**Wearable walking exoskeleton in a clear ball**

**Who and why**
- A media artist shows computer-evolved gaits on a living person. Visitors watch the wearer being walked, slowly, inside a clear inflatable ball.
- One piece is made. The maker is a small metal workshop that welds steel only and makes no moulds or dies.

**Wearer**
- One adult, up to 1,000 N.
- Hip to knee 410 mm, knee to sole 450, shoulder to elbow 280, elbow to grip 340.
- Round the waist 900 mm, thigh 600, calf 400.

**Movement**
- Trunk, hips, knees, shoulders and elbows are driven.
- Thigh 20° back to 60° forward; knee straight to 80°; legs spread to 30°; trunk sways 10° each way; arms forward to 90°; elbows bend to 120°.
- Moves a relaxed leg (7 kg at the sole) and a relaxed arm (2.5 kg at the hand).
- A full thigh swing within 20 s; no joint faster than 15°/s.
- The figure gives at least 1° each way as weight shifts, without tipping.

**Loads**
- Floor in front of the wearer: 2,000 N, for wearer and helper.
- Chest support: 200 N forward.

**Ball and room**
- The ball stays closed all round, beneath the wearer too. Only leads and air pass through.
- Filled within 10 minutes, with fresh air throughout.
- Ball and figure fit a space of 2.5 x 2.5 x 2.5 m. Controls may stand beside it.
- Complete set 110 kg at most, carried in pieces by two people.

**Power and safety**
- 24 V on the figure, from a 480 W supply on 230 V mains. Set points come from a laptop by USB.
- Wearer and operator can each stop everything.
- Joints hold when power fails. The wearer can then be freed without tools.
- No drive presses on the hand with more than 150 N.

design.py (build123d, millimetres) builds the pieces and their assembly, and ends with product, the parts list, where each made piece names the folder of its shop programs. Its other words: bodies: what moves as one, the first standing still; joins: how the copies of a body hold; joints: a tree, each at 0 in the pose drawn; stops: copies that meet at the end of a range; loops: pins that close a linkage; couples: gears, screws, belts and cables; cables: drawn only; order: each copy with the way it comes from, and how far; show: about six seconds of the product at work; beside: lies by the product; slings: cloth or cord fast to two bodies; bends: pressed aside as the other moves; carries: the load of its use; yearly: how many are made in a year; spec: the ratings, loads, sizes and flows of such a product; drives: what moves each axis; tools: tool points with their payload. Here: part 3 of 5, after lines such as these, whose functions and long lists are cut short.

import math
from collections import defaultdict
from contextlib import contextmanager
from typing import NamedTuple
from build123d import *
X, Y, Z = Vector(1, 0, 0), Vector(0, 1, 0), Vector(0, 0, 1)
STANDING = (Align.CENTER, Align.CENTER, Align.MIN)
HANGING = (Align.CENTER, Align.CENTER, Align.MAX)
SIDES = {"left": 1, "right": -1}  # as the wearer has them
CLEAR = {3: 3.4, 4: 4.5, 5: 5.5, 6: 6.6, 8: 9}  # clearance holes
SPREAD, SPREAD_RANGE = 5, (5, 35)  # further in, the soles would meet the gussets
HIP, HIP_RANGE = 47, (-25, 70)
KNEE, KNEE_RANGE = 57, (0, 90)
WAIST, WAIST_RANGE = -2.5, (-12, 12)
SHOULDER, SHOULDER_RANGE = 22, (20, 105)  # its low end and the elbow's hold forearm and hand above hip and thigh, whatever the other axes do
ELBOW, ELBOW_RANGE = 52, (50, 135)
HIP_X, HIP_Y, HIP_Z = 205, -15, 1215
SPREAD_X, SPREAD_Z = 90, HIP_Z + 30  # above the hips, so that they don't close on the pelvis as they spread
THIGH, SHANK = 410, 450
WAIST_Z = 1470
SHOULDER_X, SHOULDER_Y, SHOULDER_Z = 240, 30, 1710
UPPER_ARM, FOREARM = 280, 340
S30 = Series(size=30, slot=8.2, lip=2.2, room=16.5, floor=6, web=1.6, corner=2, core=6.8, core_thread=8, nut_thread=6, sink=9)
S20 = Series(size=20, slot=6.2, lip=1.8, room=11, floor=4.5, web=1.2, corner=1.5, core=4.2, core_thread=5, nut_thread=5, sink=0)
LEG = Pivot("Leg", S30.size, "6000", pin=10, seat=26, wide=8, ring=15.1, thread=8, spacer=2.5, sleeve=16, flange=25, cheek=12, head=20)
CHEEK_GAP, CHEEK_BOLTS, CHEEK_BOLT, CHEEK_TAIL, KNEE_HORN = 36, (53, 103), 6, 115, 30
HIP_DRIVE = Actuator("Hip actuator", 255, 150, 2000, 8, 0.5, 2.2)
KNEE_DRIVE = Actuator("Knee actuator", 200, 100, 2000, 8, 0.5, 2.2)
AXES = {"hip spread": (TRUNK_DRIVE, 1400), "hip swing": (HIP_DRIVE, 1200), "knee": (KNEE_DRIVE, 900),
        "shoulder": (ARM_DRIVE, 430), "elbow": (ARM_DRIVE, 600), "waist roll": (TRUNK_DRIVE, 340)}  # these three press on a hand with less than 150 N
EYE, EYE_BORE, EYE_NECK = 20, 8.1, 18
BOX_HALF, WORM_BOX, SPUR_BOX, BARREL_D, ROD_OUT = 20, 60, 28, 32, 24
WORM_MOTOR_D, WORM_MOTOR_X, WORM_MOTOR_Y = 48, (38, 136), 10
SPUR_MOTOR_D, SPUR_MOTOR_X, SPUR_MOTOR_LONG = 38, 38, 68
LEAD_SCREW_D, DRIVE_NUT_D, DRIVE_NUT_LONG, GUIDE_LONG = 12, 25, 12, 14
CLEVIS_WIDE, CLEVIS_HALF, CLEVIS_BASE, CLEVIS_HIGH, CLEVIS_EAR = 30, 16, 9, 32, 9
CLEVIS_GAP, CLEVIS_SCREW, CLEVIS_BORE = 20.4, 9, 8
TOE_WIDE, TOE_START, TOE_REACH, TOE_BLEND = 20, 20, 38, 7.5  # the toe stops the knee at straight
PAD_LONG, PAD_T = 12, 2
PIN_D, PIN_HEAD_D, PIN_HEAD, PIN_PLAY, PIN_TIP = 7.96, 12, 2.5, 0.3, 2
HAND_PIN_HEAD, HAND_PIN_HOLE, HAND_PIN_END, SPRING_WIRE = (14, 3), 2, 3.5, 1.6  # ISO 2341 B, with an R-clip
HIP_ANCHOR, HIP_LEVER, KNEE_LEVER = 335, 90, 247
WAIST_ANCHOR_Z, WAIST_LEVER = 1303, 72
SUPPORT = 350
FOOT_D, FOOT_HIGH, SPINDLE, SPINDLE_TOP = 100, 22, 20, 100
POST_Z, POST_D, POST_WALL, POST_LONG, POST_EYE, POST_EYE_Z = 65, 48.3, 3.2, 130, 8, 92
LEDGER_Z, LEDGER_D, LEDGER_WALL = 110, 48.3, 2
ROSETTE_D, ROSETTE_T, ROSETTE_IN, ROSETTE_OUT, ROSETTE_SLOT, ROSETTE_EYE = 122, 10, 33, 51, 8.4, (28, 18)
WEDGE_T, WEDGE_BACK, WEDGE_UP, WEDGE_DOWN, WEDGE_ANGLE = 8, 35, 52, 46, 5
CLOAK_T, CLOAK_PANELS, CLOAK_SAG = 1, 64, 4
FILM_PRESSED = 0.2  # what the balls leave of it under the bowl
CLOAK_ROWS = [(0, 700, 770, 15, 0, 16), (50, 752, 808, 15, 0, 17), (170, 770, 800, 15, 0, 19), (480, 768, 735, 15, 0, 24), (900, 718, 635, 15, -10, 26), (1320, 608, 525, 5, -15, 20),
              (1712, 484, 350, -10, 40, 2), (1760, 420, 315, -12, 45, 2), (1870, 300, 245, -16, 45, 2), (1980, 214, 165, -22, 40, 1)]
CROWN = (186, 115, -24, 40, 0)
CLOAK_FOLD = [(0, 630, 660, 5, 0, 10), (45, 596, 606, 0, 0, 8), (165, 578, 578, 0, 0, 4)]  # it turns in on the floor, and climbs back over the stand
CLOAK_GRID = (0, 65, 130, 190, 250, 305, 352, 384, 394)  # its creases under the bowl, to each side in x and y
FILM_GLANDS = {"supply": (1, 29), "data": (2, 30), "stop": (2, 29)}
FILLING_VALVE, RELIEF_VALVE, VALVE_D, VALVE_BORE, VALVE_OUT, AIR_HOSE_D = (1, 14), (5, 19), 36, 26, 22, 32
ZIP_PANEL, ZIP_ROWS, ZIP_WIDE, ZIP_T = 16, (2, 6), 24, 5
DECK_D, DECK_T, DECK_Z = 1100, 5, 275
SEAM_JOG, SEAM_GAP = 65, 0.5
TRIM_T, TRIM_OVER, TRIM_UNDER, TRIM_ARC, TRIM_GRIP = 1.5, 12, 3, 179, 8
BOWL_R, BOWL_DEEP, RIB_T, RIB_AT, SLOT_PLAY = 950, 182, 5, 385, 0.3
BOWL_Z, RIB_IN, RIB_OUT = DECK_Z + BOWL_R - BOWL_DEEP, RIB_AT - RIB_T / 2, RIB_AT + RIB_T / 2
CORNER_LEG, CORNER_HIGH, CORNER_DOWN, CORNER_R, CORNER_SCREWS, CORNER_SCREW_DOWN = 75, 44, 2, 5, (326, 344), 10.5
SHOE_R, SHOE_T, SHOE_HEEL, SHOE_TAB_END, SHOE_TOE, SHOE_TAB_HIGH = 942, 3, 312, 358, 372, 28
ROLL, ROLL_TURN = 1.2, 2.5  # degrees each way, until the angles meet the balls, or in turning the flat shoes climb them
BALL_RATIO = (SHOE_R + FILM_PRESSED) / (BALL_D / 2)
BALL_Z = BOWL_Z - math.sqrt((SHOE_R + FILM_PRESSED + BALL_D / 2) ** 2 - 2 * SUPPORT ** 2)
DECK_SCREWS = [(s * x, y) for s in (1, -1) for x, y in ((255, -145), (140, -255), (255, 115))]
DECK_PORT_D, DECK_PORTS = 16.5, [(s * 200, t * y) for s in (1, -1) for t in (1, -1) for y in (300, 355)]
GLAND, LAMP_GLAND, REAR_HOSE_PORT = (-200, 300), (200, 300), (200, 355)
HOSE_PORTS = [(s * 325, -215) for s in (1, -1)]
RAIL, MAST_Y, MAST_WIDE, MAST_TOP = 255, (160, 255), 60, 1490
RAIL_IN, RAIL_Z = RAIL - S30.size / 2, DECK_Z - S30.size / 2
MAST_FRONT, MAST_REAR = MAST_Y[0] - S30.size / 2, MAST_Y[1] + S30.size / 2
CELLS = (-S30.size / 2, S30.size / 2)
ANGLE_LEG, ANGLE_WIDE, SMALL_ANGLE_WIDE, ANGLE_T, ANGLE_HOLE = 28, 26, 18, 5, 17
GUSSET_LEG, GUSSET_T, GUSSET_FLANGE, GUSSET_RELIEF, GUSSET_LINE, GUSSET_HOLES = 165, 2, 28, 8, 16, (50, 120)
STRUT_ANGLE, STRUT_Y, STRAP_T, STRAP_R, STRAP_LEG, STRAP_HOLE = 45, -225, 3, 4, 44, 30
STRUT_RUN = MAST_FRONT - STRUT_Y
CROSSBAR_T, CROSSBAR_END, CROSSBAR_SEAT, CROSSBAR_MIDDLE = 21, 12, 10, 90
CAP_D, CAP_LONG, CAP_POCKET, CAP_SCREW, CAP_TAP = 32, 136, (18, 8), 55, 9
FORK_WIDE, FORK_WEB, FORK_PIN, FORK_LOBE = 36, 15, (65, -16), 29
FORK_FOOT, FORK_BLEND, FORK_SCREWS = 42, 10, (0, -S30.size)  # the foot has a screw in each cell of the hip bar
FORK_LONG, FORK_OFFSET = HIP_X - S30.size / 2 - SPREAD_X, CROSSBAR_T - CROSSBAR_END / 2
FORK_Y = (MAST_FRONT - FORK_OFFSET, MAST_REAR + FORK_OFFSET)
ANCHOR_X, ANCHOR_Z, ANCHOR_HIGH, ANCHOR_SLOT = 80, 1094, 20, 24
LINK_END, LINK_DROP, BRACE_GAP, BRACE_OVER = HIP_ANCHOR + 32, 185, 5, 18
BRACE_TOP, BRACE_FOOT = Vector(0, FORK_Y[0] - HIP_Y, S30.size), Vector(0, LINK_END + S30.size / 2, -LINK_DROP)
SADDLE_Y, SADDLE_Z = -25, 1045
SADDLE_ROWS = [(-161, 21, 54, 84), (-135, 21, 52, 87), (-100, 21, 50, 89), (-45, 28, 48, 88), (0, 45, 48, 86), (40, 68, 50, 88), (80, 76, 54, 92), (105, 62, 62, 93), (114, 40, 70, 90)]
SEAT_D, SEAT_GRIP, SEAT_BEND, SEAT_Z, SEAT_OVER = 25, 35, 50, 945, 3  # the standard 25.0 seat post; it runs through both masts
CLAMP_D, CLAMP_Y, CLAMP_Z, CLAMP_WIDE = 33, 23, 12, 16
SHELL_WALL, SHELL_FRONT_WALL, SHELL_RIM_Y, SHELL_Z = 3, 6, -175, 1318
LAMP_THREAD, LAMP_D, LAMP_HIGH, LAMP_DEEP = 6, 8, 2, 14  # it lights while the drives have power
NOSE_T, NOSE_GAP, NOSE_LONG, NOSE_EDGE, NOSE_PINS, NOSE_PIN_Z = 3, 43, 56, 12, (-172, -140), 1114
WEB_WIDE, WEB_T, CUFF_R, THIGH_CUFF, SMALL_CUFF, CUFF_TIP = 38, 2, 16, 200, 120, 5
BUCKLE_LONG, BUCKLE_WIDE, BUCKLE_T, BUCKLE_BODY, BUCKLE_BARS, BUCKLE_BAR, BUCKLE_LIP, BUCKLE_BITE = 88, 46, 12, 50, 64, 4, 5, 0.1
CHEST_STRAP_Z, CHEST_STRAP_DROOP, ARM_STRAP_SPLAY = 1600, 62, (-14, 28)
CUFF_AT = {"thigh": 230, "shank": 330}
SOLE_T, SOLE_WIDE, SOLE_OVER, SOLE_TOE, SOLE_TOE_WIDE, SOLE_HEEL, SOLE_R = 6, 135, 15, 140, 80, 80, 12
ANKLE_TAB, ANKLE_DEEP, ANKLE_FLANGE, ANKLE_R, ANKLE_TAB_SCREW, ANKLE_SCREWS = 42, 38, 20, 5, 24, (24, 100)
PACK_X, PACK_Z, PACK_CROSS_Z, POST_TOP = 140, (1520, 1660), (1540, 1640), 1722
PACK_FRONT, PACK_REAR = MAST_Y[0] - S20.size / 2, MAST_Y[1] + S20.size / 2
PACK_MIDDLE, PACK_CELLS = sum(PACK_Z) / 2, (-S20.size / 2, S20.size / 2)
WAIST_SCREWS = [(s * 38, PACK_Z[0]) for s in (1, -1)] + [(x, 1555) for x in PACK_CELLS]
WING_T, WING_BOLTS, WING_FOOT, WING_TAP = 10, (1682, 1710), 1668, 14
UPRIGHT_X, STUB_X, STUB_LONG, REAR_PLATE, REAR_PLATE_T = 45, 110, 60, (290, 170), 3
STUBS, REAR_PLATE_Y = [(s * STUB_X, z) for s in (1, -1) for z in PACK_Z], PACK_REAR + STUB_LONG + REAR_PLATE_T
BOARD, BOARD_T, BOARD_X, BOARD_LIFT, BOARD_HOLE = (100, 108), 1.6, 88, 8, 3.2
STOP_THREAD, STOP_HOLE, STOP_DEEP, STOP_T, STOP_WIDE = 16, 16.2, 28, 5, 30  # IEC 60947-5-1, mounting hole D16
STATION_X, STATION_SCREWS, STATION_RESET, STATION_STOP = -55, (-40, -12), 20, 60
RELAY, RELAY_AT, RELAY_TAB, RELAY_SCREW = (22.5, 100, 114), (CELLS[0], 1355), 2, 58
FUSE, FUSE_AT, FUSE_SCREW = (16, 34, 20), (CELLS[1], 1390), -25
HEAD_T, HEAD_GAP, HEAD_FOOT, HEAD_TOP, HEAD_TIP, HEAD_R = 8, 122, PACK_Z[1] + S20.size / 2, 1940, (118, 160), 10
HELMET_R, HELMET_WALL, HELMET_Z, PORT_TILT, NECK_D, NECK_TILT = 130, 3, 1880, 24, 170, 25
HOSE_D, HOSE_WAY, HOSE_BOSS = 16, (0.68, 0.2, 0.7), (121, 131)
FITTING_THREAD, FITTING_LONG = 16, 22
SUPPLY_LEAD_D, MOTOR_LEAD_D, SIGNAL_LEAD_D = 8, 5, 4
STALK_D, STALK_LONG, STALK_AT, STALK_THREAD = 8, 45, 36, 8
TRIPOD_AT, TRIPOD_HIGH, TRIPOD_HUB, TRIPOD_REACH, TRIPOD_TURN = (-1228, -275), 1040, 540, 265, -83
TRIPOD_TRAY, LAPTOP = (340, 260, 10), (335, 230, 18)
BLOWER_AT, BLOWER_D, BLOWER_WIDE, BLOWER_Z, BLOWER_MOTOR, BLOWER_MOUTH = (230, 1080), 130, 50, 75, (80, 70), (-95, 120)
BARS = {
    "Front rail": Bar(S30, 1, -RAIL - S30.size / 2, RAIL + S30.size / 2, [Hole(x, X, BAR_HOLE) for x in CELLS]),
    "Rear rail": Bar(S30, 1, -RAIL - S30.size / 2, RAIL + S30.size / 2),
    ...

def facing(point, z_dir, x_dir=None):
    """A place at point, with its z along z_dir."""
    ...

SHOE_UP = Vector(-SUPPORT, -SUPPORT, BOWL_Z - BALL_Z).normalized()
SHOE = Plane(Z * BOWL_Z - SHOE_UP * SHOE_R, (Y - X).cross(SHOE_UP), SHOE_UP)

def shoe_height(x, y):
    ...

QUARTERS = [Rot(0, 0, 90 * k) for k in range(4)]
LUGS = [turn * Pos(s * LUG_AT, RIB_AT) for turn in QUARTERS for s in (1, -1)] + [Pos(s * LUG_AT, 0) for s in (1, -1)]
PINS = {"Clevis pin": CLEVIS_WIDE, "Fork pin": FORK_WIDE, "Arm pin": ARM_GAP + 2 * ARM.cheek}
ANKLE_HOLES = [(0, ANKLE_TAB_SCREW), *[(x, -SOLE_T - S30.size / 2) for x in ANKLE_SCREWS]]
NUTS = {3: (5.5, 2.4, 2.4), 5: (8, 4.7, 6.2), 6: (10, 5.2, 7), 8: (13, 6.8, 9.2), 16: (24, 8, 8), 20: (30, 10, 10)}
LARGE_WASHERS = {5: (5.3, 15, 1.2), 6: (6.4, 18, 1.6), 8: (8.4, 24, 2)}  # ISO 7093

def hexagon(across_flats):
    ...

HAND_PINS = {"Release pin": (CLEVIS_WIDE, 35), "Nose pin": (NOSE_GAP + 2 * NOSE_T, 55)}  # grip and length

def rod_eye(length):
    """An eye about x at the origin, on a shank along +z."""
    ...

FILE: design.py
def rear_tang():
    with BuildPart() as tang:
        with BuildSketch(Plane.YZ):
            with Locations((0, -EYE / 2)):
                SlotOverall(EYE_NECK + EYE, EYE, rotation=90, align=(Align.MIN, Align.CENTER))
            Circle(EYE_BORE / 2, mode=Mode.SUBTRACT)
        extrude(amount=EYE / 2, both=True)
    return tang.part


def nut_floor(drive):
    """Where the drive nut stands in a shut actuator, from the rear eye."""
    return drive.shut - ROD_OUT - GUIDE_LONG - drive.stroke - DRIVE_NUT_LONG - 1


def cut_barrel(drive):
    """The room for nut and rod in an actuator's case, round the lead screw."""
    guide = drive.shut - ROD_OUT - GUIDE_LONG
    with BuildPart() as room:
        with Locations((0, 0, nut_floor(drive) - 1)):
            Cylinder(DRIVE_NUT_D / 2 + 0.2, guide - nut_floor(drive) + 1, align=STANDING)
            Cylinder(EYE / 2 + 0.1, drive.shut, align=STANDING)
            Cylinder(LEAD_SCREW_D / 2, guide - nut_floor(drive), align=STANDING, mode=Mode.SUBTRACT)
    return room.part


def make_worm_head():
    """Gear housing and motor of a hip or knee actuator; the motor stands out along +x."""
    middle, (near, far), tang = EYE_NECK + WORM_BOX / 2, WORM_MOTOR_X, rear_tang()
    with BuildPart() as part:
        with Locations((-BOX_HALF - 2, 0, EYE_NECK)):
            Box(near + BOX_HALF + 2, 2 * BOX_HALF, WORM_BOX, align=(Align.MIN, Align.CENTER, Align.MIN))
        fillet(part.edges().filter_by(Axis.Z), 9)
        with Locations(facing((near, WORM_MOTOR_Y, middle), X)):
            Cylinder(WORM_MOTOR_D / 2, far - near, align=STANDING)
            Cylinder(WORM_MOTOR_D / 2 + 1, 8, align=STANDING)
            Cylinder(BOX_HALF - WORM_MOTOR_Y, 12, align=HANGING)
        fillet(part.edges().group_by(Axis.X)[-1], 4)
        add(tang)
        with Locations((0, 0, EYE_NECK + 12)):
            Cylinder(BARREL_D / 2, WORM_BOX, align=STANDING, mode=Mode.SUBTRACT)
    return part.part


def make_worm_barrel(drive):
    room = cut_barrel(drive)
    with BuildPart() as part:
        with Locations((0, 0, EYE_NECK + 12)):
            Cylinder(BARREL_D / 2, drive.shut - ROD_OUT - EYE_NECK - 12, align=STANDING)
        with Locations((0, 0, drive.shut - ROD_OUT)):
            Cylinder(BARREL_D / 2 + 1.5, 8, align=HANGING)
        add(room, mode=Mode.SUBTRACT)
    return part.part


def make_spur_case(drive):
    """Gearbox, barrel and motor of a small actuator; the motor lies beside the barrel, toward +x."""
    room, tang = cut_barrel(drive), rear_tang()
    with BuildPart() as part:
        with BuildSketch(Plane.XY.offset(EYE_NECK)):
            with Locations((SPUR_MOTOR_X / 2, 0)):
                RectangleRounded(SPUR_MOTOR_X + 2 * BOX_HALF, 2 * BOX_HALF, 16)
        extrude(amount=SPUR_BOX)
        with BuildSketch(Plane.XY.offset(EYE_NECK)):
            RectangleRounded(BARREL_D - 2, BARREL_D - 2, 9)
        extrude(amount=drive.shut - ROD_OUT - EYE_NECK)
        with Locations((SPUR_MOTOR_X, 0, EYE_NECK + SPUR_BOX)):
            motor = Cylinder(SPUR_MOTOR_D / 2, SPUR_MOTOR_LONG, align=STANDING)
        fillet([e for e in part.edges() if abs(e.center().Z - motor.bounding_box().max.Z) < 0.1 and e.geom_type == GeomType.CIRCLE], 4)
        add(tang)
        add(room, mode=Mode.SUBTRACT)
    return part.part


def make_rod(drive):
    """The eye is at the origin; the hollow rod runs along +z to the drive nut."""
    long = drive.shut - nut_floor(drive)
    eye = rod_eye(long - EYE / 2)
    with BuildPart() as part:
        add(eye)
        with Locations((0, 0, long)):
            Cylinder(DRIVE_NUT_D / 2, DRIVE_NUT_LONG, align=HANGING)
            Cylinder(LEAD_SCREW_D / 2 + 0.1, long - ROD_OUT, align=HANGING, mode=Mode.SUBTRACT)
    return part.part


def make_saddle():
    """A sprung bicycle saddle. Its slit clamp opens at the origin; its nose is drilled by hand, through its steel frame, for the two pins."""
    with BuildPart() as part:
        for y, half, low, high in SADDLE_ROWS:
            with BuildSketch(Plane.XZ.offset(-y)):
                with Locations((0, (low + high) / 2)):
                    RectangleRounded(2 * half, high - low, 0.4 * (high - low))
        loft()
        Cylinder(CLAMP_D / 2, 60, align=STANDING)
        with Locations((0, CLAMP_Y - 4, CLAMP_Z)):
            Box(CLAMP_WIDE, 24, 16)
        with Locations((42, 75, 22), (-42, 75, 22)):
            Cylinder(14, 45, align=STANDING)
        with BuildSketch(Plane.XY.offset(SEAT_GRIP + 2)):
            with BuildLine():
                Polyline((42, 75), (0, 0), (-42, 75))
            trace(line_width=8)
        extrude(amount=6)
        Cylinder(SEAT_D / 2, SEAT_GRIP, align=STANDING, mode=Mode.SUBTRACT)
        Box(2, 2 * CLAMP_Y, SEAT_GRIP - 3, align=(Align.CENTER, Align.MIN, Align.MIN), mode=Mode.SUBTRACT)
        with Locations(facing((0, CLAMP_Y, CLAMP_Z), X)):
            Cylinder(CLEAR[6] / 2, CLAMP_WIDE, mode=Mode.SUBTRACT)
        with Locations(*[facing((0, y - SADDLE_Y, NOSE_PIN_Z - SADDLE_Z), X) for y in NOSE_PINS]):
            Cylinder(EYE_BORE / 2, NOSE_GAP, mode=Mode.SUBTRACT)
    return part.part


def make_buckle():
    """The bars of its ladder locks lie on z = 0; a lip over each pinches the webbing."""
    # Its halves are drawn as one
    inside, tail = WEB_WIDE + 1, BUCKLE_BAR / 2 + WEB_T
    with BuildPart() as part:
        with BuildSketch(Plane.XY.offset(-tail - 1)):
            RectangleRounded(BUCKLE_LONG, BUCKLE_WIDE, 3)
            with Locations((0, BUCKLE_WIDE / 2 + 4), (0, -BUCKLE_WIDE / 2 - 4)):
                Circle(11, mode=Mode.SUBTRACT)
            with Locations(*[(s * BUCKLE_LONG / 2, 0) for s in (1, -1)]):
                Rectangle(BUCKLE_LONG - BUCKLE_BODY, inside, mode=Mode.SUBTRACT)
        extrude(amount=BUCKLE_T)
        with Locations(*[facing(X * s * BUCKLE_BARS / 2, Y) for s in (1, -1)]):
            Cylinder(BUCKLE_BAR / 2 + BUCKLE_BITE, inside)
        with Locations(*[(s * (BUCKLE_BARS + BUCKLE_LIP - WEB_T) / 2, 0, tail - BUCKLE_BITE) for s in (1, -1)]):
            Box(BUCKLE_LIP, inside, BUCKLE_T - 2 * tail - 1 + BUCKLE_BITE, align=STANDING)
    return part.part


def make_buckle_socket():
    """The female half of a buckle; it opens toward +x."""
    whole = make_buckle()
    with BuildPart() as part:
        add(whole)
        split(bisect_by=Plane.YZ.offset(BUCKLE_BODY / 2 - 6), keep=Keep.BOTTOM)
        with Locations((BUCKLE_BODY / 2, 0, 1)):
            Box(2 * BUCKLE_BODY - 16, WEB_WIDE, BUCKLE_T / 2, mode=Mode.SUBTRACT)
    return part.part


def make_buckle_prong():
    """The male half of a buckle; its three prongs point to +x."""
    whole = make_buckle()
    with BuildPart() as part:
        add(whole)
        split(bisect_by=Plane.YZ.offset(6 - BUCKLE_BODY / 2), keep=Keep.BOTTOM)
        with Locations(*[(6 - BUCKLE_BODY / 2, k * (WEB_WIDE / 2 - 3), 1) for k in (-1, 0, 1)]):
            Box(BUCKLE_BODY - 18, 5, BUCKLE_T / 2 - 0.5, align=(Align.MIN, Align.CENTER, Align.CENTER))
    return part.part


def make_hose_fitting():
    with BuildPart() as part:
        extrude(hexagon(24), 12)
        Cylinder(HOSE_D / 2 + 2, FITTING_LONG, align=STANDING)
        Cylinder(FITTING_THREAD / 2, 20, align=HANGING)
        Cylinder(5, 3 * FITTING_LONG, mode=Mode.SUBTRACT)
    return part.part


def make_cable_gland():
    with BuildPart() as part:
        extrude(hexagon(20), FITTING_LONG - 6)
        Cylinder(8.5, FITTING_LONG, align=STANDING)
        fillet(part.edges().group_by(Axis.Z)[-1], 3)
        Cylinder(FITTING_THREAD / 2, 15, align=HANGING)
        Cylinder(SUPPLY_LEAD_D / 2, 3 * FITTING_LONG, mode=Mode.SUBTRACT)
    return part.part


def make_stalk():
    with BuildPart() as part:
        Cylinder(STALK_D / 2, STALK_LONG, align=STANDING)
        Cylinder(5 / 2, STALK_THREAD, align=HANGING)
        with Locations((0, 0, STALK_LONG)):
            Cylinder(5 / 2, STALK_THREAD + 2, align=HANGING, mode=Mode.SUBTRACT)
    return part.part


def make_relay():
    """Two lugs lie on z = 0; the terminals are in the steps at both ends of its face."""
    wide, high, deep = RELAY
    with BuildPart() as part:
        Box(wide, high, deep - 20, align=STANDING)
        Box(wide, high - 36, deep, align=STANDING)
        Box(wide - 8, 2 * RELAY_SCREW + 14, RELAY_TAB, align=STANDING)
        with Locations((0, RELAY_SCREW), (0, -RELAY_SCREW)):
            Cylinder(CLEAR[6] / 2, RELAY_TAB, align=STANDING, mode=Mode.SUBTRACT)
    return part.part


def make_fuse_holder():
    """A flange with one hole lies on z = 0, below the body."""
    with BuildPart() as part:
        Box(*FUSE, align=STANDING)
        fillet(part.edges().filter_by(Axis.Z), 3)
        with Locations((0, FUSE_SCREW + 2)):
            Box(FUSE[0] - 2, 18, RELAY_TAB, align=STANDING)
        with Locations((0, FUSE_SCREW)):
            Cylinder(CLEAR[6] / 2, RELAY_TAB, align=STANDING, mode=Mode.SUBTRACT)
    return part.part


def make_button(cap_d, cap_z, high):
    """A button for a panel; its collar lies on z = 0, and its contacts below."""
    with BuildPart() as part:
        Cylinder(10, cap_z, align=STANDING)
        with Locations((0, 0, cap_z)):
            Cylinder(cap_d / 2, high - cap_z, align=STANDING)
        fillet(part.edges().group_by(Axis.Z)[-1], (high - cap_z) / 2)
        Cylinder(STOP_THREAD / 2, 11, align=HANGING)
        Cylinder(STOP_THREAD / 2 - 1, STOP_DEEP, align=HANGING)
    return part.part

def make_pilot_lamp():
    with BuildPart() as part:
        Cylinder(LAMP_D / 2, LAMP_HIGH, align=STANDING)
        fillet(part.edges().group_by(Axis.Z)[-1], LAMP_HIGH / 2)
        Cylinder(LAMP_THREAD / 2, LAMP_DEEP, align=HANGING)
    return part.part


def cloak_ring(z, half_x, half_y, x, y, folds, inset):
    turns = [2 * math.pi * k / CLOAK_PANELS for k in range(CLOAK_PANELS)]
    wave = lambda a: folds * (0.6 * math.sin(11 * a + z / 1500) + 0.4 * math.sin(7 * a + 2)) - inset
    lean = -math.tan(math.radians(WAIST)) * min(z / SHOULDER_Z, 1)
    across = [(half_x + wave(a)) * math.cos(a) for a in turns]
    return [Vector(x + u, y + (half_y + wave(a)) * math.sin(a), z + lean * u) for a, u in zip(turns, across)]


CROWN_Z = WAIST_Z + (HELMET_Z - WAIST_Z) * math.cos(math.radians(WAIST)) + HELMET_R


def film_under(x, y):
    """The height of the film's inside under the bowl: it hangs below the ribs, is pinched under each shoe, and dips round the angles."""
    near, far = sorted((abs(x), abs(y)))
    hanging = BOWL_Z - math.sqrt((BOWL_R + TRIM_T + CLOAK_SAG) ** 2 - x ** 2 - y ** 2)
    if far > RIB_IN:
        return min(hanging, DECK_Z - CORNER_DOWN - CORNER_HIGH - CLOAK_T / 2)
    return shoe_height(near, far) if near > SHOE_HEEL - 2 * CLOAK_SAG else hanging


def film_skin(inset):
    """The film's outside (0) or inside: one shut skin from the crown to the floor, back up over the stand, and under the bowl."""
    lines, last = sorted({s * at for at in CLOAK_GRID for s in (1, -1)}), 2 * len(CLOAK_GRID) - 2
    grid = [[Vector(x, y, film_under(x, y) - (0 if inset else FILM_PRESSED) / SHOE_UP.Z) for y in lines] for x in lines]
    rim = [grid[i][j] for side in zip(*[((last, k), (last - k, last), (0, last - k), (k, 0)) for k in range(last)]) for i, j in side]
    rings = [cloak_ring(CROWN_Z + CLOAK_T - inset, *CROWN, inset), *[cloak_ring(z or inset, *row, inset) for z, *row in CLOAK_ROWS[::-1]],
             *[cloak_ring(z + inset, *row, -inset) for z, *row in CLOAK_FOLD], rim[last // 2:] + rim[:last // 2]]
    quads = [(upper[i - 1], upper[i], lower[i], lower[i - 1]) for upper, lower in zip(rings, rings[1:]) for i in range(CLOAK_PANELS)]
    quads += [(grid[i][j], grid[i + 1][j], grid[i + 1][j + 1], grid[i][j + 1]) for i in range(last) for j in range(last)]
    panels = [rings[0], *[corners for a, b, c, d in quads for corners in ((a, c, b), (a, d, c))]]
    return Solid(Shell([Face(Wire.make_polygon(corners)) for corners in panels]))


def on_film(row, panel):
    """The middle of a panel above that row, with z pointing out of the ball."""
    lower, upper = (cloak_ring(*CLOAK_ROWS[k], 0) for k in (row, row + 1))
    a, b, c = upper[panel - 1], lower[panel - 1], lower[panel]
    sides = [(b - c).length, (c - a).length, (a - b).length]
    return facing((a * sides[0] + b * sides[1] + c * sides[2]) / sum(sides), (b - a).cross(c - a))


def make_ball_zip():
    """Airtight, with a pull on both sides. It is 1,590 long, and opens to let in the robot's groups and the wearer."""
    with BuildPart() as part:
        for row in CLOAK_ROWS[ZIP_ROWS[0]:ZIP_ROWS[1] + 1]:
            before, at, after = cloak_ring(*row, CLOAK_T / 2)[ZIP_PANEL - 1:ZIP_PANEL + 2]
            with BuildSketch(Plane(at, (after.X - before.X, after.Y - before.Y, 0), Z)):
                Rectangle(ZIP_WIDE, ZIP_T)
        loft(ruled=True)
    return part.part


def make_air_valve():
    """Welded into the film at z = 0. One takes the blower's hose; the other lets used air out above 0.5 kPa."""
    # Their flaps are left off
    with BuildPart() as part:
        Cylinder(VALVE_D / 2, VALVE_OUT / 2)
        Cylinder(AIR_HOSE_D / 2, VALVE_OUT, align=STANDING)
        Cylinder(VALVE_BORE / 2, 2 * VALVE_OUT, mode=Mode.SUBTRACT)
    return part.part


def make_cloak():
    """The ball is shut all round, with the bowl and the robot inside it and the stand outside."""
    outside, inside, zipper = film_skin(0), film_skin(CLOAK_T), make_ball_zip()
    with BuildPart() as part:
        add(outside)
        add(zipper, mode=Mode.SUBTRACT)
        with Locations(*[on_film(*at) for at in FILM_GLANDS.values()]):
            Cylinder(DECK_PORT_D / 2, VALVE_OUT, mode=Mode.SUBTRACT)
        with Locations(on_film(*FILLING_VALVE), on_film(*RELIEF_VALVE)):
            Cylinder(VALVE_D / 2, VALVE_OUT, mode=Mode.SUBTRACT)
        add(inside, mode=Mode.SUBTRACT)
    return part.part


def make_blower():
    """Volute, motor and foot. It draws in from -x and blows toward -y."""
    (motor_d, motor_long), (mouth_y, mouth_z) = BLOWER_MOTOR, BLOWER_MOUTH
    with BuildPart() as part:
        with Locations(facing(Z * BLOWER_Z, X)):
            Cylinder(BLOWER_D / 2, BLOWER_WIDE)
            Cylinder(motor_d / 2, BLOWER_WIDE / 2 + motor_long, align=STANDING)
        fillet(part.edges().filter_by(GeomType.CIRCLE), 6)
        with Locations((motor_long / 2, 0)):
            Box(BLOWER_WIDE + motor_long, BLOWER_D - 20, 14, align=STANDING)
        with Locations(facing(Z * mouth_z, -Y)):
            Cylinder(AIR_HOSE_D / 2, -mouth_y, align=STANDING)
            Cylinder(VALVE_BORE / 2, -mouth_y, align=STANDING, mode=Mode.SUBTRACT)
        with Locations(facing(Z * BLOWER_Z, -X)):
            Cylinder(motor_d / 2 - 3, BLOWER_WIDE, align=STANDING, mode=Mode.SUBTRACT)
    return part.part


STATION_TAPS = [(STATION_X, TRIPOD_TRAY[1] / 2 + y, TRIPOD_HIGH - TRIPOD_TRAY[2]) for y in STATION_SCREWS]


def make_tripod():
    """Its tray is drilled and tapped by hand for the station plate."""
    def tube(a, b, d):
        return facing(a, Vector(b) - Vector(a)) * Solid.make_cylinder(d / 2, (Vector(b) - Vector(a)).length)

    hub, foot = Vector(38, 0, TRIPOD_HUB - 15), Vector(TRIPOD_REACH, 0, 19)
    leg = [tube(hub, foot, 32), tube(hub + (foot - hub) * 0.92, foot, 37), Pos(foot) * Solid.make_sphere(19), tube((10, 0, 95), hub + (foot - hub) * 0.55, 12)]
    with BuildPart() as part:
        for z, high, d in ((75, 640, 38), (75, TRIPOD_HIGH - 80, 32), (75, 30, 48), (TRIPOD_HUB - 25, 38, 116), (700, 70, 44), (TRIPOD_HIGH - 45, 40, 42)):
            with Locations((0, 0, z)):
                Cylinder(d / 2, high, align=STANDING)
        with Locations((0, 0, TRIPOD_HIGH)):
            Box(*TRIPOD_TRAY, align=HANGING)
        with Locations(*STATION_TAPS):
            Cylinder(5 / 2, TRIPOD_TRAY[2], align=STANDING, mode=Mode.SUBTRACT)
        with Locations(facing((0, 0, 755), X), facing((0, 0, TRIPOD_HIGH - 28), X)):
            Cylinder(6, 34, align=STANDING)
        for k in range(3):
            for piece in leg:
                add(Rot(0, 0, TRIPOD_TURN + 120 * k) * piece)
    return part.part


def make_case(size, radius):
    """The shut laptop, the supply or the socket strip."""
    with BuildPart() as part:
        with BuildSketch():
            RectangleRounded(*size[:2], radius)
        extrude(amount=size[2])
        fillet(part.edges().group_by(Axis.Z)[-1], radius / 3)
    return part.part


# ---------------------------------------------------------------- Putting it together

places, bodies, order = defaultdict(list), defaultdict(list), []
joins, joints, loops, couples, drives, stops, tools, cables, beside = [], [], [], [], [], [], [], [], []
benches = [order]


def point(frame, *at):
    return (frame * Location(Vector(*at))).position


def heading(frame, way):
    return point(frame, *way) - frame.position


def listed(vector):
    return [round(v, 4) for v in vector]


def copy_of(piece, body, place):
    places[piece].append(place)
    bodies[body].append(name := f"{piece}-{len(places[piece])}")
    return name


def step(names, way, travel):
    benches[-1].append({"put": names, "from": listed(way.normalized()), "travel": travel})


def put(piece, body, *spots, way=Z, travel=70):
    """Adds copies in the order of assembly. Each comes in from way, in its own frame."""
    names, alike = [copy_of(piece, body, spot) for spot in spots], defaultdict(list)
    for name, spot in zip(names, spots):
        alike[tuple(listed(heading(spot, way)))].append(name)
    for direction, together in alike.items():
        step(together, Vector(direction), travel)
    return names[0] if len(names) == 1 else names


def put_threaded(piece, body, place):
    """A strap that is threaded through its buckle where it lies."""
    benches[-1].append({"put": [name := copy_of(piece, body, place)], "in_place": "threaded"})
    return name


@contextmanager
def aside(name, way, travel=80):
    """What is put inside is built on the bench, and comes in from way as one."""
    benches.append([])
    yield
    steps = benches.pop()
    benches[-1].append({"group": name, "steps": steps})
    step(["@" + name], way, travel)


def put_bar(piece, body, frame, way, nuts=(), travel=80):
    """A bar with its slot nuts slid in. way is in the bar's frame; a nut is (z, face, x)."""
    bar = BARS[piece]
    if not nuts:
        return put(piece, body, frame, way=way, travel=travel)
    with aside(f"{piece} {len(places[piece]) + 1} with nuts".lower(), heading(frame, way), travel):
        name = put(piece, body, frame)
        spots = [frame * facing(face * bar.series.size / 2 + X * x + Z * z, face, Z) for z, face, x in nuts]
        put(f"Slot nut M{bar.series.nut_thread}", body, *spots, way=X, travel=bar.end - bar.start + 40)
    return name


def screw_on_washer(screw, d, body, *spots, travel=70):
    """A large washer bridges the slot, or spreads the load on something soft."""
    put(f"Large washer M{d}", body, *spots, travel=22)
    put(screw, body, *[spot * Pos(0, 0, LARGE_WASHERS[d][2]) for spot in spots], travel=travel)


def bolt(screw, nut, body, frame, spots, out, grip, washer=None, sideways=None):
    """Screws whose heads bear at spots and look along out, with nuts grip further on. In a tight place these come in sideways."""
    put(screw, body, *[frame * facing(at, out) for at in spots], travel=grip + 25)
    behind, first = [frame * facing(Vector(at) - out * grip, -out) for at in spots], len(benches[-1])
    if washer:
        screw_on_washer(nut, washer, body, *behind, travel=22)
    else:
        put(nut, body, *behind, travel=22)
    if sideways:
        benches[-1][first:] = [{"put": done["put"], "path": [listed(heading(frame, way)) for way in (out * -22, sideways)]} for done in benches[-1][first:]]


def put_bearing(pivot, seat, outer_body, inner_body, place):
    rings = [copy_of(f"Bearing {pivot.bearing} {ring} ring", body, place) for ring, body in (("outer", outer_body), ("inner", inner_body))]
    step(rings, -heading(place, Z), 25)
    joins.append([rings[0], seat, "press"])


def put_spacers(pivot, bar, body, frame):
    """Presses a pair into a bar, along x of frame."""
    spots = [frame * facing(X * t * pivot.hub / 2, X * t) for t in (1, -1)]
    joins.extend([spacer, bar, "press"] for spacer in put(f"{pivot.name} spacer", body, *spots, travel=25))


@contextmanager
def hung(frame, side, parent, child):
    """A hip's or knee's hinge, stacked along its axis, x of frame; the parent's bar runs along +z. The limb is built inside.
    The screws' heads are on the wearer's side. The pivot screw lines up both bearings before any nut is tightened."""
    half, out = S30.size / 2, X * side
    outside, stack = half + LEG.cheek, half + LEG.spacer + LEG.wide

    def cheek(way, word):
        with aside(f"{child} {word} cheek", heading(frame, way), 40):
            plate = put("Leg cheek", parent, frame * facing(way * half, -way, Z))
            put_bearing(LEG, plate, parent, child, frame * facing(way * (half + LEG.spacer), way))
        return plate

    inner = cheek(-out, "inner")
    put("Button screw M6x65", parent, *[frame * facing(Z * z - out * outside, -out) for z in CHEEK_BOLTS])
    put("Leg pivot screw", child, frame * facing(-out * stack, -out))
    with aside(child, heading(frame, out), 70):
        yield
    cheek(out, "outer")
    put("Locknut M8", child, frame * facing(out * stack, out), travel=25)
    put("Locknut M6", parent, *[frame * facing(Z * z + out * outside, out) for z in CHEEK_BOLTS], travel=22)
    joins.append([put("Cheek pad", parent, frame * facing(-out * outside, -out, Z), travel=20), inner, "glue"])


def put_clevis(series, body, frame, z, face, stop=False, cells=1):
    """A clevis on that face of a bar, with its toe toward -z. Gives the middle of its pin."""
    half = series.size * cells / 2
    place = frame * facing(face * half + Z * z, Z.cross(face), Z)
    if stop:
        with aside(f"{body} stop", heading(frame, face), 50):
            clevis = put("Stop clevis", body, place)
            joins.append([put("Stop pad", body, place * facing((PAD_LONG / 2 - TOE_REACH, PAD_T, 0), -Y, X), travel=15), clevis, "glue"])
    else:
        put("Clevis", body, place, way=Y, travel=50)
    heads = [frame * facing(face * (series.sink - half) + Z * (z + s * CLEVIS_SCREW), -face) for s in (1, -1)]
    if series.sink:
        put(f"Cap screw M5x{30 * cells}", body, *heads)
    else:
        screw_on_washer("Cap screw M5x30", 5, body, *heads)
    return point(place, 0, CLEVIS_HIGH, 0)


def put_pin(piece, body, at, out, clip_way):
    half = PINS[piece] / 2
    put(piece, body, facing(at + out * half, out), travel=PINS[piece] + 8)
    put("Pin clip", body, facing(at - out * (half + PIN_PLAY), -out, -clip_way), way=-X, travel=14)


def put_hand_pin(piece, body, at, out, clip_way):
    """Clip and pin are drawn by hand, without a tool."""
    grip, long = HAND_PINS[piece]
    put(piece, body, place := facing(at + out * grip / 2, out, clip_way), travel=long + 5)
    put("R-clip", body, place * Pos(0, 0, HAND_PIN_END - long), way=X, travel=20)


def put_cuff(piece, body, frame, side, z):
    place = frame * facing((-side * S30.size / 2, 0, z), X * -side, Y)
    with aside(f"{body} cuff", heading(place, Z), 45):
        buckle = put("Buckle", body, place * Pos(0, 0, 2 * (CUFF_R + WEB_T) + BUCKLE_BAR / 2))
        joins.append([buckle, put_threaded(piece, body, place), "clamp"])
    screw_on_washer("Thread lock screw M6x10", 6, body, place * Pos(0, 0, WEB_T), travel=12)


BUCKLE_HALVES = ("Buckle socket", "Buckle prong")


def put_strap(piece, folds, half, body, place, way=Z):
    """A strap that hangs open, with half a buckle where it turns back."""
    at = place * Pos(0, 0, WEB_T / 2)
    for run, angle, radius in folds:
        centre = Pos(0, 0, math.copysign(radius + WEB_T / 2, angle))
        at = at * Pos(run, 0) * centre
        if angle == 180:
            break
        at = at * Rot(0, -angle, 0) * centre.inverse()
    with aside(f"{piece} {len(places[piece]) + 1}".lower(), heading(place, way), 40):
        buckle = put(half, body, at * Pos(BUCKLE_BARS / 2, 0))
        joins.append([buckle, put_threaded(piece, body, place), "clamp"])


def put_button(piece, body, place, wall=STOP_T):
    """place is on the face of its plate."""
    put(piece, body, place, travel=40)
    put(f"{piece} ring", body, place * facing(Z * -wall, -Z), travel=35)


def put_bracket(body, frame, piece="Corner bracket", screw="Button screw M6x12"):
    put(piece, body, frame, way=X + Y, travel=25)
    put(screw, body, frame * facing((ANGLE_HOLE, ANGLE_T, 0), Y), frame * facing((ANGLE_T, ANGLE_HOLE, 0), X), travel=30)


class Swing(NamedTuple):
    """A driven hinge as drawn; turn is its range from there."""
    name: str
    parent: str
    child: str
    at: Vector
    axis: Vector
    turn: tuple


def hinge(name, parent, child, at, axis, pose, ends, still=()):
    """The hinge runs through its range with the bowl level, and the joints in still at rest."""
    swing = Swing(name, parent, child, at, axis, tuple(end - pose for end in ends))
    joints.append({"name": name, "type": "hinge", "on": parent, "moves": child, "at": listed(at), "axis": listed(axis), "range": list(swing.turn),
                   "after": dict.fromkeys(("ball 1.tilt", "ball 1.lean", "bowl.turn", *still), 0)})
    return swing


def put_actuator(swing, rear_body, rear, front, out, way):
    """Sets a push rod between rear and front, with its motor toward out, and lists what it does to the hinge."""
    drive, thrust = next(axis for name, axis in AXES.items() if swing.name.endswith(name))
    case_body, rod_body, line = f"{swing.name} case", f"{swing.name} rod", front - rear
    front_body, sense = (swing.child, 1) if rear_body == swing.parent else (swing.parent, -1)
    place = facing(rear, line, out)
    case = [f"{drive.name} head", f"{drive.name} barrel"] if drive in (HIP_DRIVE, KNEE_DRIVE) else [f"{drive.name} case"]
    parts = [copy_of(piece, case_body, place) for piece in case] + [copy_of(f"{drive.name} rod", rod_body, facing(front, -line, out))]
    if drive == HIP_DRIVE:  # it comes in from the side, between thigh and drop bar
        benches[-1].append({"put": parts, "path": [listed(way * 160), listed(out * 200)]})
    else:
        step(parts, way, 90)

    low, high = swing.turn
    lines = [swing.at + (front - swing.at).rotate(Axis((0, 0, 0), swing.axis), sense * (low + (high - low) * k / 24)) - rear for k in range(25)]
    tilts = [math.degrees(math.atan2(line.cross(v).dot(swing.axis), line.dot(v))) for v in lines]
    runs = [v.length - line.length for v in lines]
    levers = [abs((rear - swing.at).cross(v.normalized()).dot(swing.axis)) for v in lines]
    ends = sorted(v.length for v in (lines[0], lines[-1]))
    assert math.dist(ends, (drive.shut, drive.shut + drive.stroke)) < 0.6, f"{swing.name}: the end switches are not at the ends of its range"
    joints.append({"name": f"{swing.name} eye", "type": "hinge", "on": rear_body, "moves": case_body, "at": listed(rear), "axis": listed(swing.axis), "range": [min(tilts), max(tilts)]})
    joints.append({"name": f"{swing.name} stroke", "type": "slide", "on": case_body, "moves": rod_body, "at": listed(front), "axis": listed(line.normalized()), "range": [min(runs), max(runs)]})
    loops.append({"between": [rod_body, front_body], "at": listed(front), "axis": listed(swing.axis)})
    # The brake is the screw, which locks itself
    drives.append({"joint": swing.name, "by": [parts[0], parts[-1]], "rated": int(thrust * min(levers) / 1000), "peak": int(thrust * max(levers) / 1000),
                   "speed": round(math.degrees(drive.speed / max(levers)), 1), "brake": True})
    actuators[swing.name] = place


def link(swing, rear_body, rear, front, out, way, pin="Clevis pin"):
    """An actuator between two clevises. Its rod has a release pin, which frees the joint without power."""
    put_actuator(swing, rear_body, rear, front, out, way)
    along = (front - rear).normalized()
    put_pin(pin, rear_body, rear, out, -along)
    put_hand_pin("Release pin", swing.child if rear_body == swing.parent else swing.parent, front, out, along)


WORLD = Location()
TORSO = Pos(0, 0, WAIST_Z) * Rot(0, WAIST, 0) * Pos(0, 0, -WAIST_Z)
HELMET = TORSO * Pos(0, 0, HELMET_Z)
SHELL = facing((0, SHELL_RIM_Y, SHELL_Z), -Y, X)
BACKWARD = Rot(-90, 0, 0)  # lays a parent bar from its hinge to the rear
actuators = {}


def leg_frames(side):
    """Hip link, thigh and shank, each with its origin on its own axis."""
    spread = Pos(side * SPREAD_X, 0, SPREAD_Z) * Rot(0, -side * SPREAD, 0)
    hip = spread * Pos(side * (HIP_X - SPREAD_X), HIP_Y, HIP_Z - SPREAD_Z)
    thigh = hip * Rot(-HIP, 0, 0)
    return spread, hip, thigh, thigh * Pos(0, 0, -THIGH) * Rot(KNEE, 0, 0)


def arm_frames(side):
    shoulder = TORSO * Pos(side * SHOULDER_X, SHOULDER_Y, SHOULDER_Z)
    upper = shoulder * Rot(-SHOULDER, 0, 0)
    return shoulder, upper, upper * Pos(0, 0, -UPPER_ARM) * Rot(-ELBOW, 0, 0)


def build_stand():
    """Four scaffold posts with rosettes, tied by wedged ledgers. Rosettes, plugs and heads are MIG welded."""
    corners = [turn * Pos(SUPPORT, SUPPORT) for turn in QUARTERS]
    for k, corner in enumerate(corners):
        put("Levelling foot", "stand", corner)
        put("Thin nut M20", "stand", corner * Pos(0, 0, POST_Z - NUTS[SPINDLE][1]))
        with aside(f"post {k + 1}", Z):
            post = put("Support post", "stand", corner * Pos(0, 0, POST_Z))
            rosette = put("Rosette", "stand", corner * Pos(0, 0, LEDGER_Z - ROSETTE_T / 2), travel=120)
            plugs = [put(piece, "stand", corner * facing(Z * z, way), way=-Z, travel=30) for piece, z, way in (("Foot plug", POST_Z, Z), ("Top plug", POST_Z + POST_LONG, -Z))]
            joins.extend([piece, post, "weld"] for piece in (rosette, *plugs))
    cups = [copy_of("Ball unit", "stand", corner * Pos(0, 0, POST_Z + POST_LONG)) for corner in corners]
    step(cups + [copy_of("Load ball", f"ball {k}", corner * facing(Z * BALL_Z, SHOE_UP)) for k, corner in enumerate(corners, 1)], Z, 70)
    for k, turn in enumerate(QUARTERS):
        ends = [turn * facing((s * SUPPORT, SUPPORT, LEDGER_Z), Z, X * -s) for s in (1, -1)]
        with aside(f"ledger {k + 1}", heading(turn, Y), 90):
            tube = put("Ledger tube", "stand", turn * facing((0, SUPPORT, LEDGER_Z), X))
            heads = put("Ledger head", "stand", *ends, way=-X)
            joins.extend([head, tube, "weld"] for head in heads)
        put("Wedge", "stand", *[end * facing(Y * WEDGE_T / 2, -Y, X) for end in ends], way=Y)


def put_rib(piece, place, trims, way, travel):
    """A rib with the trim on its curved edge. place is the middle of its top edge."""
    with aside(f"{piece} {len(places[piece]) + 1} with trim".lower(), way, travel):
        rib = put(piece, "frame", place * Pos(0, 0, -RIB_T / 2))
        for trim in trims:
            joins.extend([length, rib, "glue"] for length in put(trim, "frame", place, place * Rot(0, 180, 0), way=-Y, travel=20))


def build_bowl():
    """The ribs interlock to a bowl inside the ball. Nothing fastens it to the stand: it rolls on the four ball units as the wearer's weight shifts."""
    for turn in QUARTERS:
        put_rib("Narrow rib", turn * facing((0, RIB_AT, DECK_Z), -Y, X), ["Narrow rib trim"], Z, 120)
    for turn in QUARTERS:
        put("Corner angle", "frame", turn * facing((RIB_OUT + STRAP_T, RIB_OUT + STRAP_T, DECK_Z - CORNER_DOWN - CORNER_HIGH / 2), -Y, X), way=X - Z)
        put("Ball shoe", "frame", turn * Location(SHOE))
        for out, along in ((X, Y), (Y, X)):
            heads = [out * (RIB_OUT + STRAP_T) + along * at + Z * (DECK_Z - CORNER_SCREW_DOWN) for at in CORNER_SCREWS]
            bolt("Button screw M5x18", "Locknut M5", "frame", turn, heads, out, STRAP_T + RIB_T + SHOE_T)
    put_rib("Keel rib", facing(Z * DECK_Z, X, Y), ["Inner rib trim", "Outer rib trim"], Z, 220)
    put_rib("Cross rib", facing(Z * DECK_Z, -Y, X), ["Inner rib trim", "Outer rib trim"], Z, 220)
    joints.append({"name": "bowl", "type": "ball", "on": "stand", "moves": "frame", "at": [0, 0, BOWL_Z], "axis": [0, 0, 1], "lifts_off": True, "holds_by": "load",
                   "range": {"tilt": [-ROLL, ROLL], "lean": [-ROLL, ROLL], "turn": [-ROLL_TURN, ROLL_TURN]}})
    for k, place in enumerate(places["Load ball"], 1):  # each ball is caged in its cup; the weight presses its shoe on it, through the film, so that they roll together
        joints.append({"name": f"ball {k}", "type": "ball", "on": "stand", "moves": f"ball {k}", "at": listed(place.position), "axis": [0, 0, 1], "slack": True})
        pair = [("bowl", f"Ball shoe-{k}"), (f"ball {k}", f"Load ball-{k}")]
        (follower, one), (driver, other) = pair if k == 1 else pair[::-1]
        couples.extend({"follows": f"{follower}.{roll}", "drive": f"{driver}.{roll}", "ratio": -1 / BALL_RATIO if k == 1 else -BALL_RATIO, "between": [one, other], "friction": True}
                       for roll in ("tilt", "lean"))


def build_base_frame():
    half, cross = S30.size / 2, MAST_Y[0]
    corners = [(s * x, y, s * sx, sy) for s in (1, -1) for x, y, sx, sy in
               ((RAIL_IN, -RAIL_IN, -1, 1), (RAIL_IN, RAIL_IN, -1, -1), (RAIL_IN, MAST_FRONT, -1, -1), (MAST_WIDE / 2, MAST_FRONT, 1, -1))]
    tops = DECK_SCREWS + [(x, STRUT_Y - STRAP_HOLE) for x in CELLS] + [(s * (MAST_WIDE / 2 + at), y) for s in (1, -1) for at in GUSSET_HOLES for y in MAST_Y]

    def across(piece, y, way):
        nuts = [(x + sx * ANGLE_HOLE, X * sy, 0) for x, at, sx, sy in corners if at - sy * half == y] + [(x, Y, 0) for x, at in tops if at == y]
        put_bar(piece, "frame", facing((0, y, RAIL_Z), X, Y), way, nuts)

    with aside("base frame", Z):
        across("Inner rail", cross, Y)
        put_bar("Spine", "frame", facing((0, 0, RAIL_Z), Y, -X), Y, [(MAST_FRONT - ANGLE_HOLE, X * s, s * half) for s in (1, -1)])
        for s in (1, -1):
            nuts = [(y + sy * ANGLE_HOLE, X * s, 0) for x, y, _, sy in corners if x == s * RAIL_IN] + [(y, Y, 0) for x, y in tops if x == s * RAIL]
            put_bar("Inner rail", "frame", facing((s * RAIL, 0, RAIL_Z), Y, -X), Y, nuts)
        across("Front rail", -RAIL, Y)
        screw_on_washer("Button screw M8x45", 8, "frame", *[facing((x, -RAIL - half, RAIL_Z), -Y) for x in CELLS])
        across("Rear rail", RAIL, Y)
        for x, y, sx, sy in corners:
            put_bracket("frame", facing((x, y, RAIL_Z), Z * sx * sy, X * sx))


def put_deck_half(piece, side):
    middle = side * 90 + math.degrees(math.asin(2 * SEAM_JOG / DECK_D))
    half = put(piece, "frame", Pos(0, 0, DECK_Z))
    joins.append([put("Deck trim", "frame", Pos(0, 0, DECK_Z) * Rot(0, 0, middle), way=X, travel=140), half, "glue"])


def build_deck():
    """The deck's halves are too large to tumble, and are deburred by hand."""
    with aside("front deck", Z):
        put_deck_half("Front deck", -1)
        for x, y in HOSE_PORTS:
            put_fitting("frame", Pos(x, y, DECK_Z + DECK_T), DECK_T)
    with aside("rear deck", Z):
        put_deck_half("Rear deck", 1)
        for port, piece in ((GLAND, "Cable gland"), (LAMP_GLAND, "Cable gland"), (REAR_HOSE_PORT, "Hose fitting")):
            put_fitting("frame", Pos(*port, DECK_Z + DECK_T), DECK_T, piece)
    put("Button screw M6x12", "frame", *[Pos(x, y, DECK_Z + DECK_T) for x, y in DECK_SCREWS])
    clips = put("Lug clip", "frame", *[lug * Pos(0, 0, DECK_Z + DECK_T) for lug in LUGS], travel=25)
    ribs = [f"Narrow rib-{k + 1}" for k in range(len(QUARTERS))] + ["Cross rib-1"]
    joins.extend([clip, ribs[k // 2], "clamp"] for k, clip in enumerate(clips))


def put_fitting(body, place, wall, piece="Hose fitting"):
    put(piece, body, place, travel=30)
    put("Thin nut M16", body, place * facing(Z * -wall, -Z), travel=25)


RELAY_FRAME, FUSE_FRAME = (facing((x, MAST_REAR, z), Y, -X) for x, z in (RELAY_AT, FUSE_AT))
RELAY_SCREWS, FUSE_HOLE = [(RELAY_AT[0], RELAY_AT[1] + s * RELAY_SCREW) for s in (1, -1)], (FUSE_AT[0], FUSE_AT[1] + FUSE_SCREW)


def build_masts():
    half, top = MAST_WIDE / 2, DECK_Z + STRUT_RUN * math.tan(math.radians(STRUT_ANGLE))
    put_bar("Front mast", "frame", Pos(0, MAST_Y[0]), Z, [(top + STRAP_HOLE, -Y, x) for x in CELLS])
    rear_nuts = [(z, Y, x) for x, z in RELAY_SCREWS + [FUSE_HOLE]]
    for mast, y in (("Front mast-1", MAST_Y[0]), (put_bar("Rear mast", "frame", Pos(0, MAST_Y[1]), Z, rear_nuts), MAST_Y[1])):
        put_spacers(LEG, mast, "frame", facing((0, y, WAIST_Z), Z, Y))
    for y in MAST_Y:
        put("Gusset", "frame", facing((half, y + GUSSET_LINE, DECK_Z), -Y, X), way=X + Y)
        put("Gusset", "frame", facing((-half, y + GUSSET_LINE, DECK_Z), -Y, Z), way=X + Y)
        put("Thread lock screw M6x10", "frame", *[Pos(s * (half + at), y, DECK_Z + GUSSET_T) for s in (1, -1) for at in GUSSET_HOLES], travel=25)
        bolt("Cap screw M6x75", "Locknut M6", "frame", WORLD, [(half + GUSSET_T, y, DECK_Z + at) for at in GUSSET_HOLES], X, 2 * (half + GUSSET_T))
    strut = Pos(0, STRUT_Y, DECK_Z) * Rot(STRUT_ANGLE, 0, 0) * facing(Z * -S30.size / 2, Y, -X)
    long = STRUT_RUN / math.cos(math.radians(STRUT_ANGLE))
    put_bar("Strut", "frame", strut, Y, [(z, Y, x) for z in (STRAP_HOLE, long - STRAP_HOLE) for x in CELLS], travel=50)
    for corner in (facing((0, STRUT_Y, DECK_Z), Z, Y), facing((0, MAST_FRONT, top), -Y, -Z)):
        put("Strut bracket", "frame", corner)
        for leg, x in ((corner, -STRAP_HOLE), (corner * Rot(0, -STRUT_ANGLE, 0), STRAP_HOLE)):
            put("Thread lock screw M6x10", "frame", *[leg * Pos(x, y, STRAP_T) for y in CELLS], travel=25)
    put("Stop relay", "frame", RELAY_FRAME)
    put("Fuse holder", "frame", FUSE_FRAME)
    put("Thread lock screw M6x10", "frame", *[facing((x, MAST_REAR + RELAY_TAB, z), Y) for x, z in RELAY_SCREWS + [FUSE_HOLE]], travel=25)


def build_hips():
    """A crossbar on each mast carries the spread bearings; the anchor below takes both spread actuators."""
    for face, out in ((MAST_FRONT, -Y), (MAST_REAR, Y)):
        place = facing((0, face, SPREAD_Z), -out, X)
        with aside(f"crossbar {len(places['Crossbar']) + 1}", out):
            bar = put("Crossbar", "frame", place)
            for name, s in SIDES.items():
                put_bearing(LEG, bar, "frame", f"{name} hip", place * facing((s * SPREAD_X, 0, LEG.wide / 2 - FORK_OFFSET), -Z))
        bolt("Crossbar screw", "Locknut M8", "frame", WORLD, [Vector(x, face, SPREAD_Z) + out * CROSSBAR_T for x in CELLS], out, CROSSBAR_T + S30.size, washer=8)
        put("Crossbar cap", "frame", facing(Vector(0, face, SPREAD_Z) + out * CROSSBAR_T, X, out.cross(X)), way=Y, travel=25)
        put("Thread lock screw M5x20", "frame", *[place * Pos(s * CAP_SCREW, 0, CROSSBAR_END - CROSSBAR_T) for s in (1, -1)], travel=30)
    put("Spread anchor", "frame", facing((0, FORK_Y[1], ANCHOR_Z), Y, X))
    bolt("Crossbar screw", "Locknut M8", "frame", WORLD, [(x, MAST_REAR + CROSSBAR_T, ANCHOR_Z) for x in CELLS], Y, CROSSBAR_T + S30.size, washer=8)

def build_leg(name, side):
    spread, hip, thigh, shank = leg_frames(side)
    link_body, thigh_body, shank_body = f"{name} hip", f"{name} thigh", f"{name} shank"
    bar, knee, out, inward = hip * BACKWARD, thigh * Pos(0, 0, -THIGH), heading(hip, X * side), X * -side

    swing = hinge(f"{name} hip spread", "frame", link_body, point(spread, 0, FORK_Y[0], 0), Y * -side, SPREAD, SPREAD_RANGE)
    rear, front = Vector(side * ANCHOR_X, FORK_Y[1], ANCHOR_Z), point(spread, side * FORK_PIN[0], FORK_Y[1], FORK_PIN[1])
    put_actuator(swing, "frame", rear, front, Y, front - rear)
    put_hand_pin("Release pin", "frame", rear, Y, (rear - front).normalized())
    for y, away in zip(FORK_Y, (-Y, Y)):
        fork = put("Spread fork", link_body, spread * facing(Y * y, Y * -side, X * side), way=X, travel=130)
        spacers = put("Fork spacer", link_body, *[spread * facing((0, y + t * LEG.wide / 2, 0), Y * t) for t in (1, -1)], travel=20)
        joins.extend([spacer, fork, "press"] for spacer in spacers)
        bolt("Fork pivot screw", "Locknut M8", link_body, spread, [Y * y + away * FORK_WIDE / 2], away, FORK_WIDE)
    put_pin("Fork pin", link_body, front, Y, (front - rear).normalized())
    with aside(f"{name} hip bar", out):
        on_edge = bar * facing(Y * CELLS[0], Z, Y)
        put_bar("Hip bar", link_body, on_edge, Y)
        hip_front = put_clevis(S30, link_body, on_edge, HIP_ANCHOR, X, cells=2)
        put_bar("Hip drop bar", link_body, hip * Pos(0, BRACE_FOOT.Y), Y)
        screw_on_washer("Button screw M8x50", 8, link_body, *[hip * facing((0, LINK_END + S30.size, z), Y) for z in (0, S30.size)])
    heads = [spread * facing((side * (FORK_LONG + S30.size), y, z), X * side) for y in FORK_Y for z in FORK_SCREWS]
    screw_on_washer("Button screw M8x45", 8, link_body, *heads[1:])  # the first hole takes the brace's screw
    laps = [hip * facing(at + X * side * S30.size / 2, X * side) for at in (BRACE_TOP, BRACE_FOOT)]
    put("Brace spacer", link_body, *laps, travel=22)
    put_bar("Hip brace", link_body, hip * facing(BRACE_TOP + X * side * (S30.size + BRACE_GAP), BRACE_FOOT - BRACE_TOP, X * side), X)
    screw_on_washer("Button screw M8x80", 8, link_body, *[lap * Pos(0, 0, BRACE_GAP + S30.size) for lap in laps], travel=90)
    screw_on_washer("Locknut M8", 8, link_body, laps[1] * facing(Z * -S30.size, -Z), travel=22)

    with hung(bar, side, link_body, thigh_body):
        thigh_bar = put_bar("Thigh bar", thigh_body, thigh, Y, [(-CUFF_AT["thigh"], inward, 0)])
        put_spacers(LEG, thigh_bar, thigh_body, thigh)
        hip_rear = put_clevis(S30, thigh_body, thigh, -HIP_LEVER, Y)
        knee_rear = put_clevis(S30, thigh_body, knee, CHEEK_BOLTS[0], Y, stop=True)
        put_cuff("Thigh cuff", thigh_body, thigh, side, -CUFF_AT["thigh"])

    with hung(knee, side, thigh_body, shank_body):
        shank_bar = put_bar("Shank bar", shank_body, shank, Y, [(-CUFF_AT["shank"], inward, 0), (ANKLE_TAB_SCREW - SHANK, -Y, 0)])
        put_spacers(LEG, shank_bar, shank_body, shank)
        knee_front = put_clevis(S30, shank_body, shank, -KNEE_LEVER, Y)
        sole = put("Sole", shank_body, shank * facing(Z * (-SHANK - SOLE_T * (side < 0)), Z * -side, inward), way=Z * side)
        put_bar("Sole bar", shank_body, shank * facing(Z * (-SHANK - SOLE_T - S30.size / 2), inward, Z), -X, [(at, Y * -side, 0) for at in ANKLE_SCREWS])
        screw_on_washer("Button screw M8x50", 8, shank_body, shank * facing(Z * (-SHANK - SOLE_T - S30.size), -Z))
        ankle = shank * facing((0, -S30.size / 2, -SHANK), -Y, X)
        put(f"{name.title()} ankle plate", shank_body, ankle, way=-Y)
        put("Thread lock screw M6x10", shank_body, *[ankle * Pos(-side * x, y, STRAP_T) for x, y in ANKLE_HOLES], travel=25)
        put_cuff("Small cuff", shank_body, shank, side, -CUFF_AT["shank"])

    swing = hinge(f"{name} hip swing", link_body, thigh_body, hip.position, heading(hip, -X), HIP, HIP_RANGE, [f"{name} hip spread"])
    link(swing, thigh_body, hip_rear, hip_front, out, heading(hip, -Z))
    swing = hinge(f"{name} knee", thigh_body, shank_body, knee.position, heading(hip, X), KNEE, KNEE_RANGE, [f"{name} hip spread", f"{name} hip swing"])
    link(swing, thigh_body, knee_rear, knee_front, out, heading(shank, Y) + heading(thigh, Y))
    stops.append({"joint": swing.name, "at": swing.turn[0], "between": [shank_bar, f"Stop pad-{len(places['Stop pad'])}"]})
    tools.append({"on": sole, "at": listed(point(shank, -side * SOLE_WIDE / 2, 0, -SHANK)), "payload_kg": 7})


def build_pack():
    """The shoulder frame: two open walls, braced in their top corners. The rear one has two more uprights, and stubs for the rear plate."""
    half, (front, rear), (low, high) = S20.size / 2, MAST_Y, PACK_Z
    rail = lambda y, z: TORSO * facing((0, y, z), X, Z)  # its x is up, its y to the front
    at = lambda x, y, z, out: TORSO * facing((x, y, z), out)
    top_nuts = [(s * x, face, 0) for s in (1, -1) for x, face in ((PACK_X - half - ANGLE_HOLE, -X), (HEAD_GAP / 2 + HEAD_T + ANGLE_HOLE, X))]

    def wall(y, out, low_piece, high_piece, uprights):
        put_bar(low_piece, "torso", rail(y, low), X, [(x, -out, 0) for x, z in WAIST_SCREWS if z == low])
        put_bar("Pack spine", "torso", TORSO * Pos(0, y), Z, [(z, out, x) for x, z in WAIST_SCREWS if z > low])
        for x in uprights:
            put_bar("Pack upright", "torso", TORSO * Pos(x, y), Z)
            screw_on_washer("Cap screw M5x30", 5, "torso", at(x, y, low - half, -Z))
        put_bar(high_piece, "torso", rail(y, high), X, top_nuts)
        screw_on_washer("Cap screw M5x30", 5, "torso", *[at(x, y, high + half, Z) for x in PACK_CELLS + uprights])
        for s in (1, -1):
            put_bar("Pack post", "torso", TORSO * Pos(s * PACK_X, y), X * s, [(high - half - ANGLE_HOLE, X * -s, 0)] + [(CHEST_STRAP_Z, X * s, 0)] * (y == front))
            screw_on_washer("Cap screw M5x30", 5, "torso", *[at(s * (PACK_X + half), y, z, X * s) for z in PACK_Z])
            put_bracket("torso", TORSO * facing((s * (PACK_X - half), y, high - half), Y * -s, X * -s), "Corner brace", "Thread lock screw M5x10")
            put("Shoulder wing", "torso", TORSO * facing((s * PACK_X, y - half - WING_T * (s < 0), SHOULDER_Z), Y * -s, X * s), way=Z * s)
            screw_on_washer("Cap screw M5x30", 5, "torso", *[at(s * PACK_X, y + half, z, Y) for z in WING_BOLTS])

    wall(front, -Y, "Pack rail", "Pack top rail", ())
    crosses = [(s * PACK_X, z) for s in (1, -1) for z in PACK_CROSS_Z]
    put("Pack cross rail", "torso", *[TORSO * facing((x, 0, z), Y, X) for x, z in crosses])
    screw_on_washer("Cap screw M5x30", 5, "torso", *[at(x, PACK_FRONT, z, -Y) for x, z in crosses])
    with aside("pack rear wall", heading(TORSO, Y)):
        wall(rear, Y, "Pack lever rail", "Pack rear rail", (-UPRIGHT_X, UPRIGHT_X))
        put("Pack stub", "torso", *[TORSO * facing((x, 0, z), Y, X) for x, z in STUBS])
        screw_on_washer("Cap screw M5x30", 5, "torso", *[at(x, rear - half, z, -Y) for x, z in STUBS])
        lever = put_clevis(S20, "torso", rail(rear, low), WAIST_LEVER, -X)
    screw_on_washer("Cap screw M5x30", 5, "torso", *[at(x, PACK_REAR, z, Y) for x, z in crosses])
    return lever


def board_frame(side):
    return TORSO * facing((side * BOARD_X, REAR_PLATE_Y - BOARD_LIFT, PACK_MIDDLE), -Y, X)
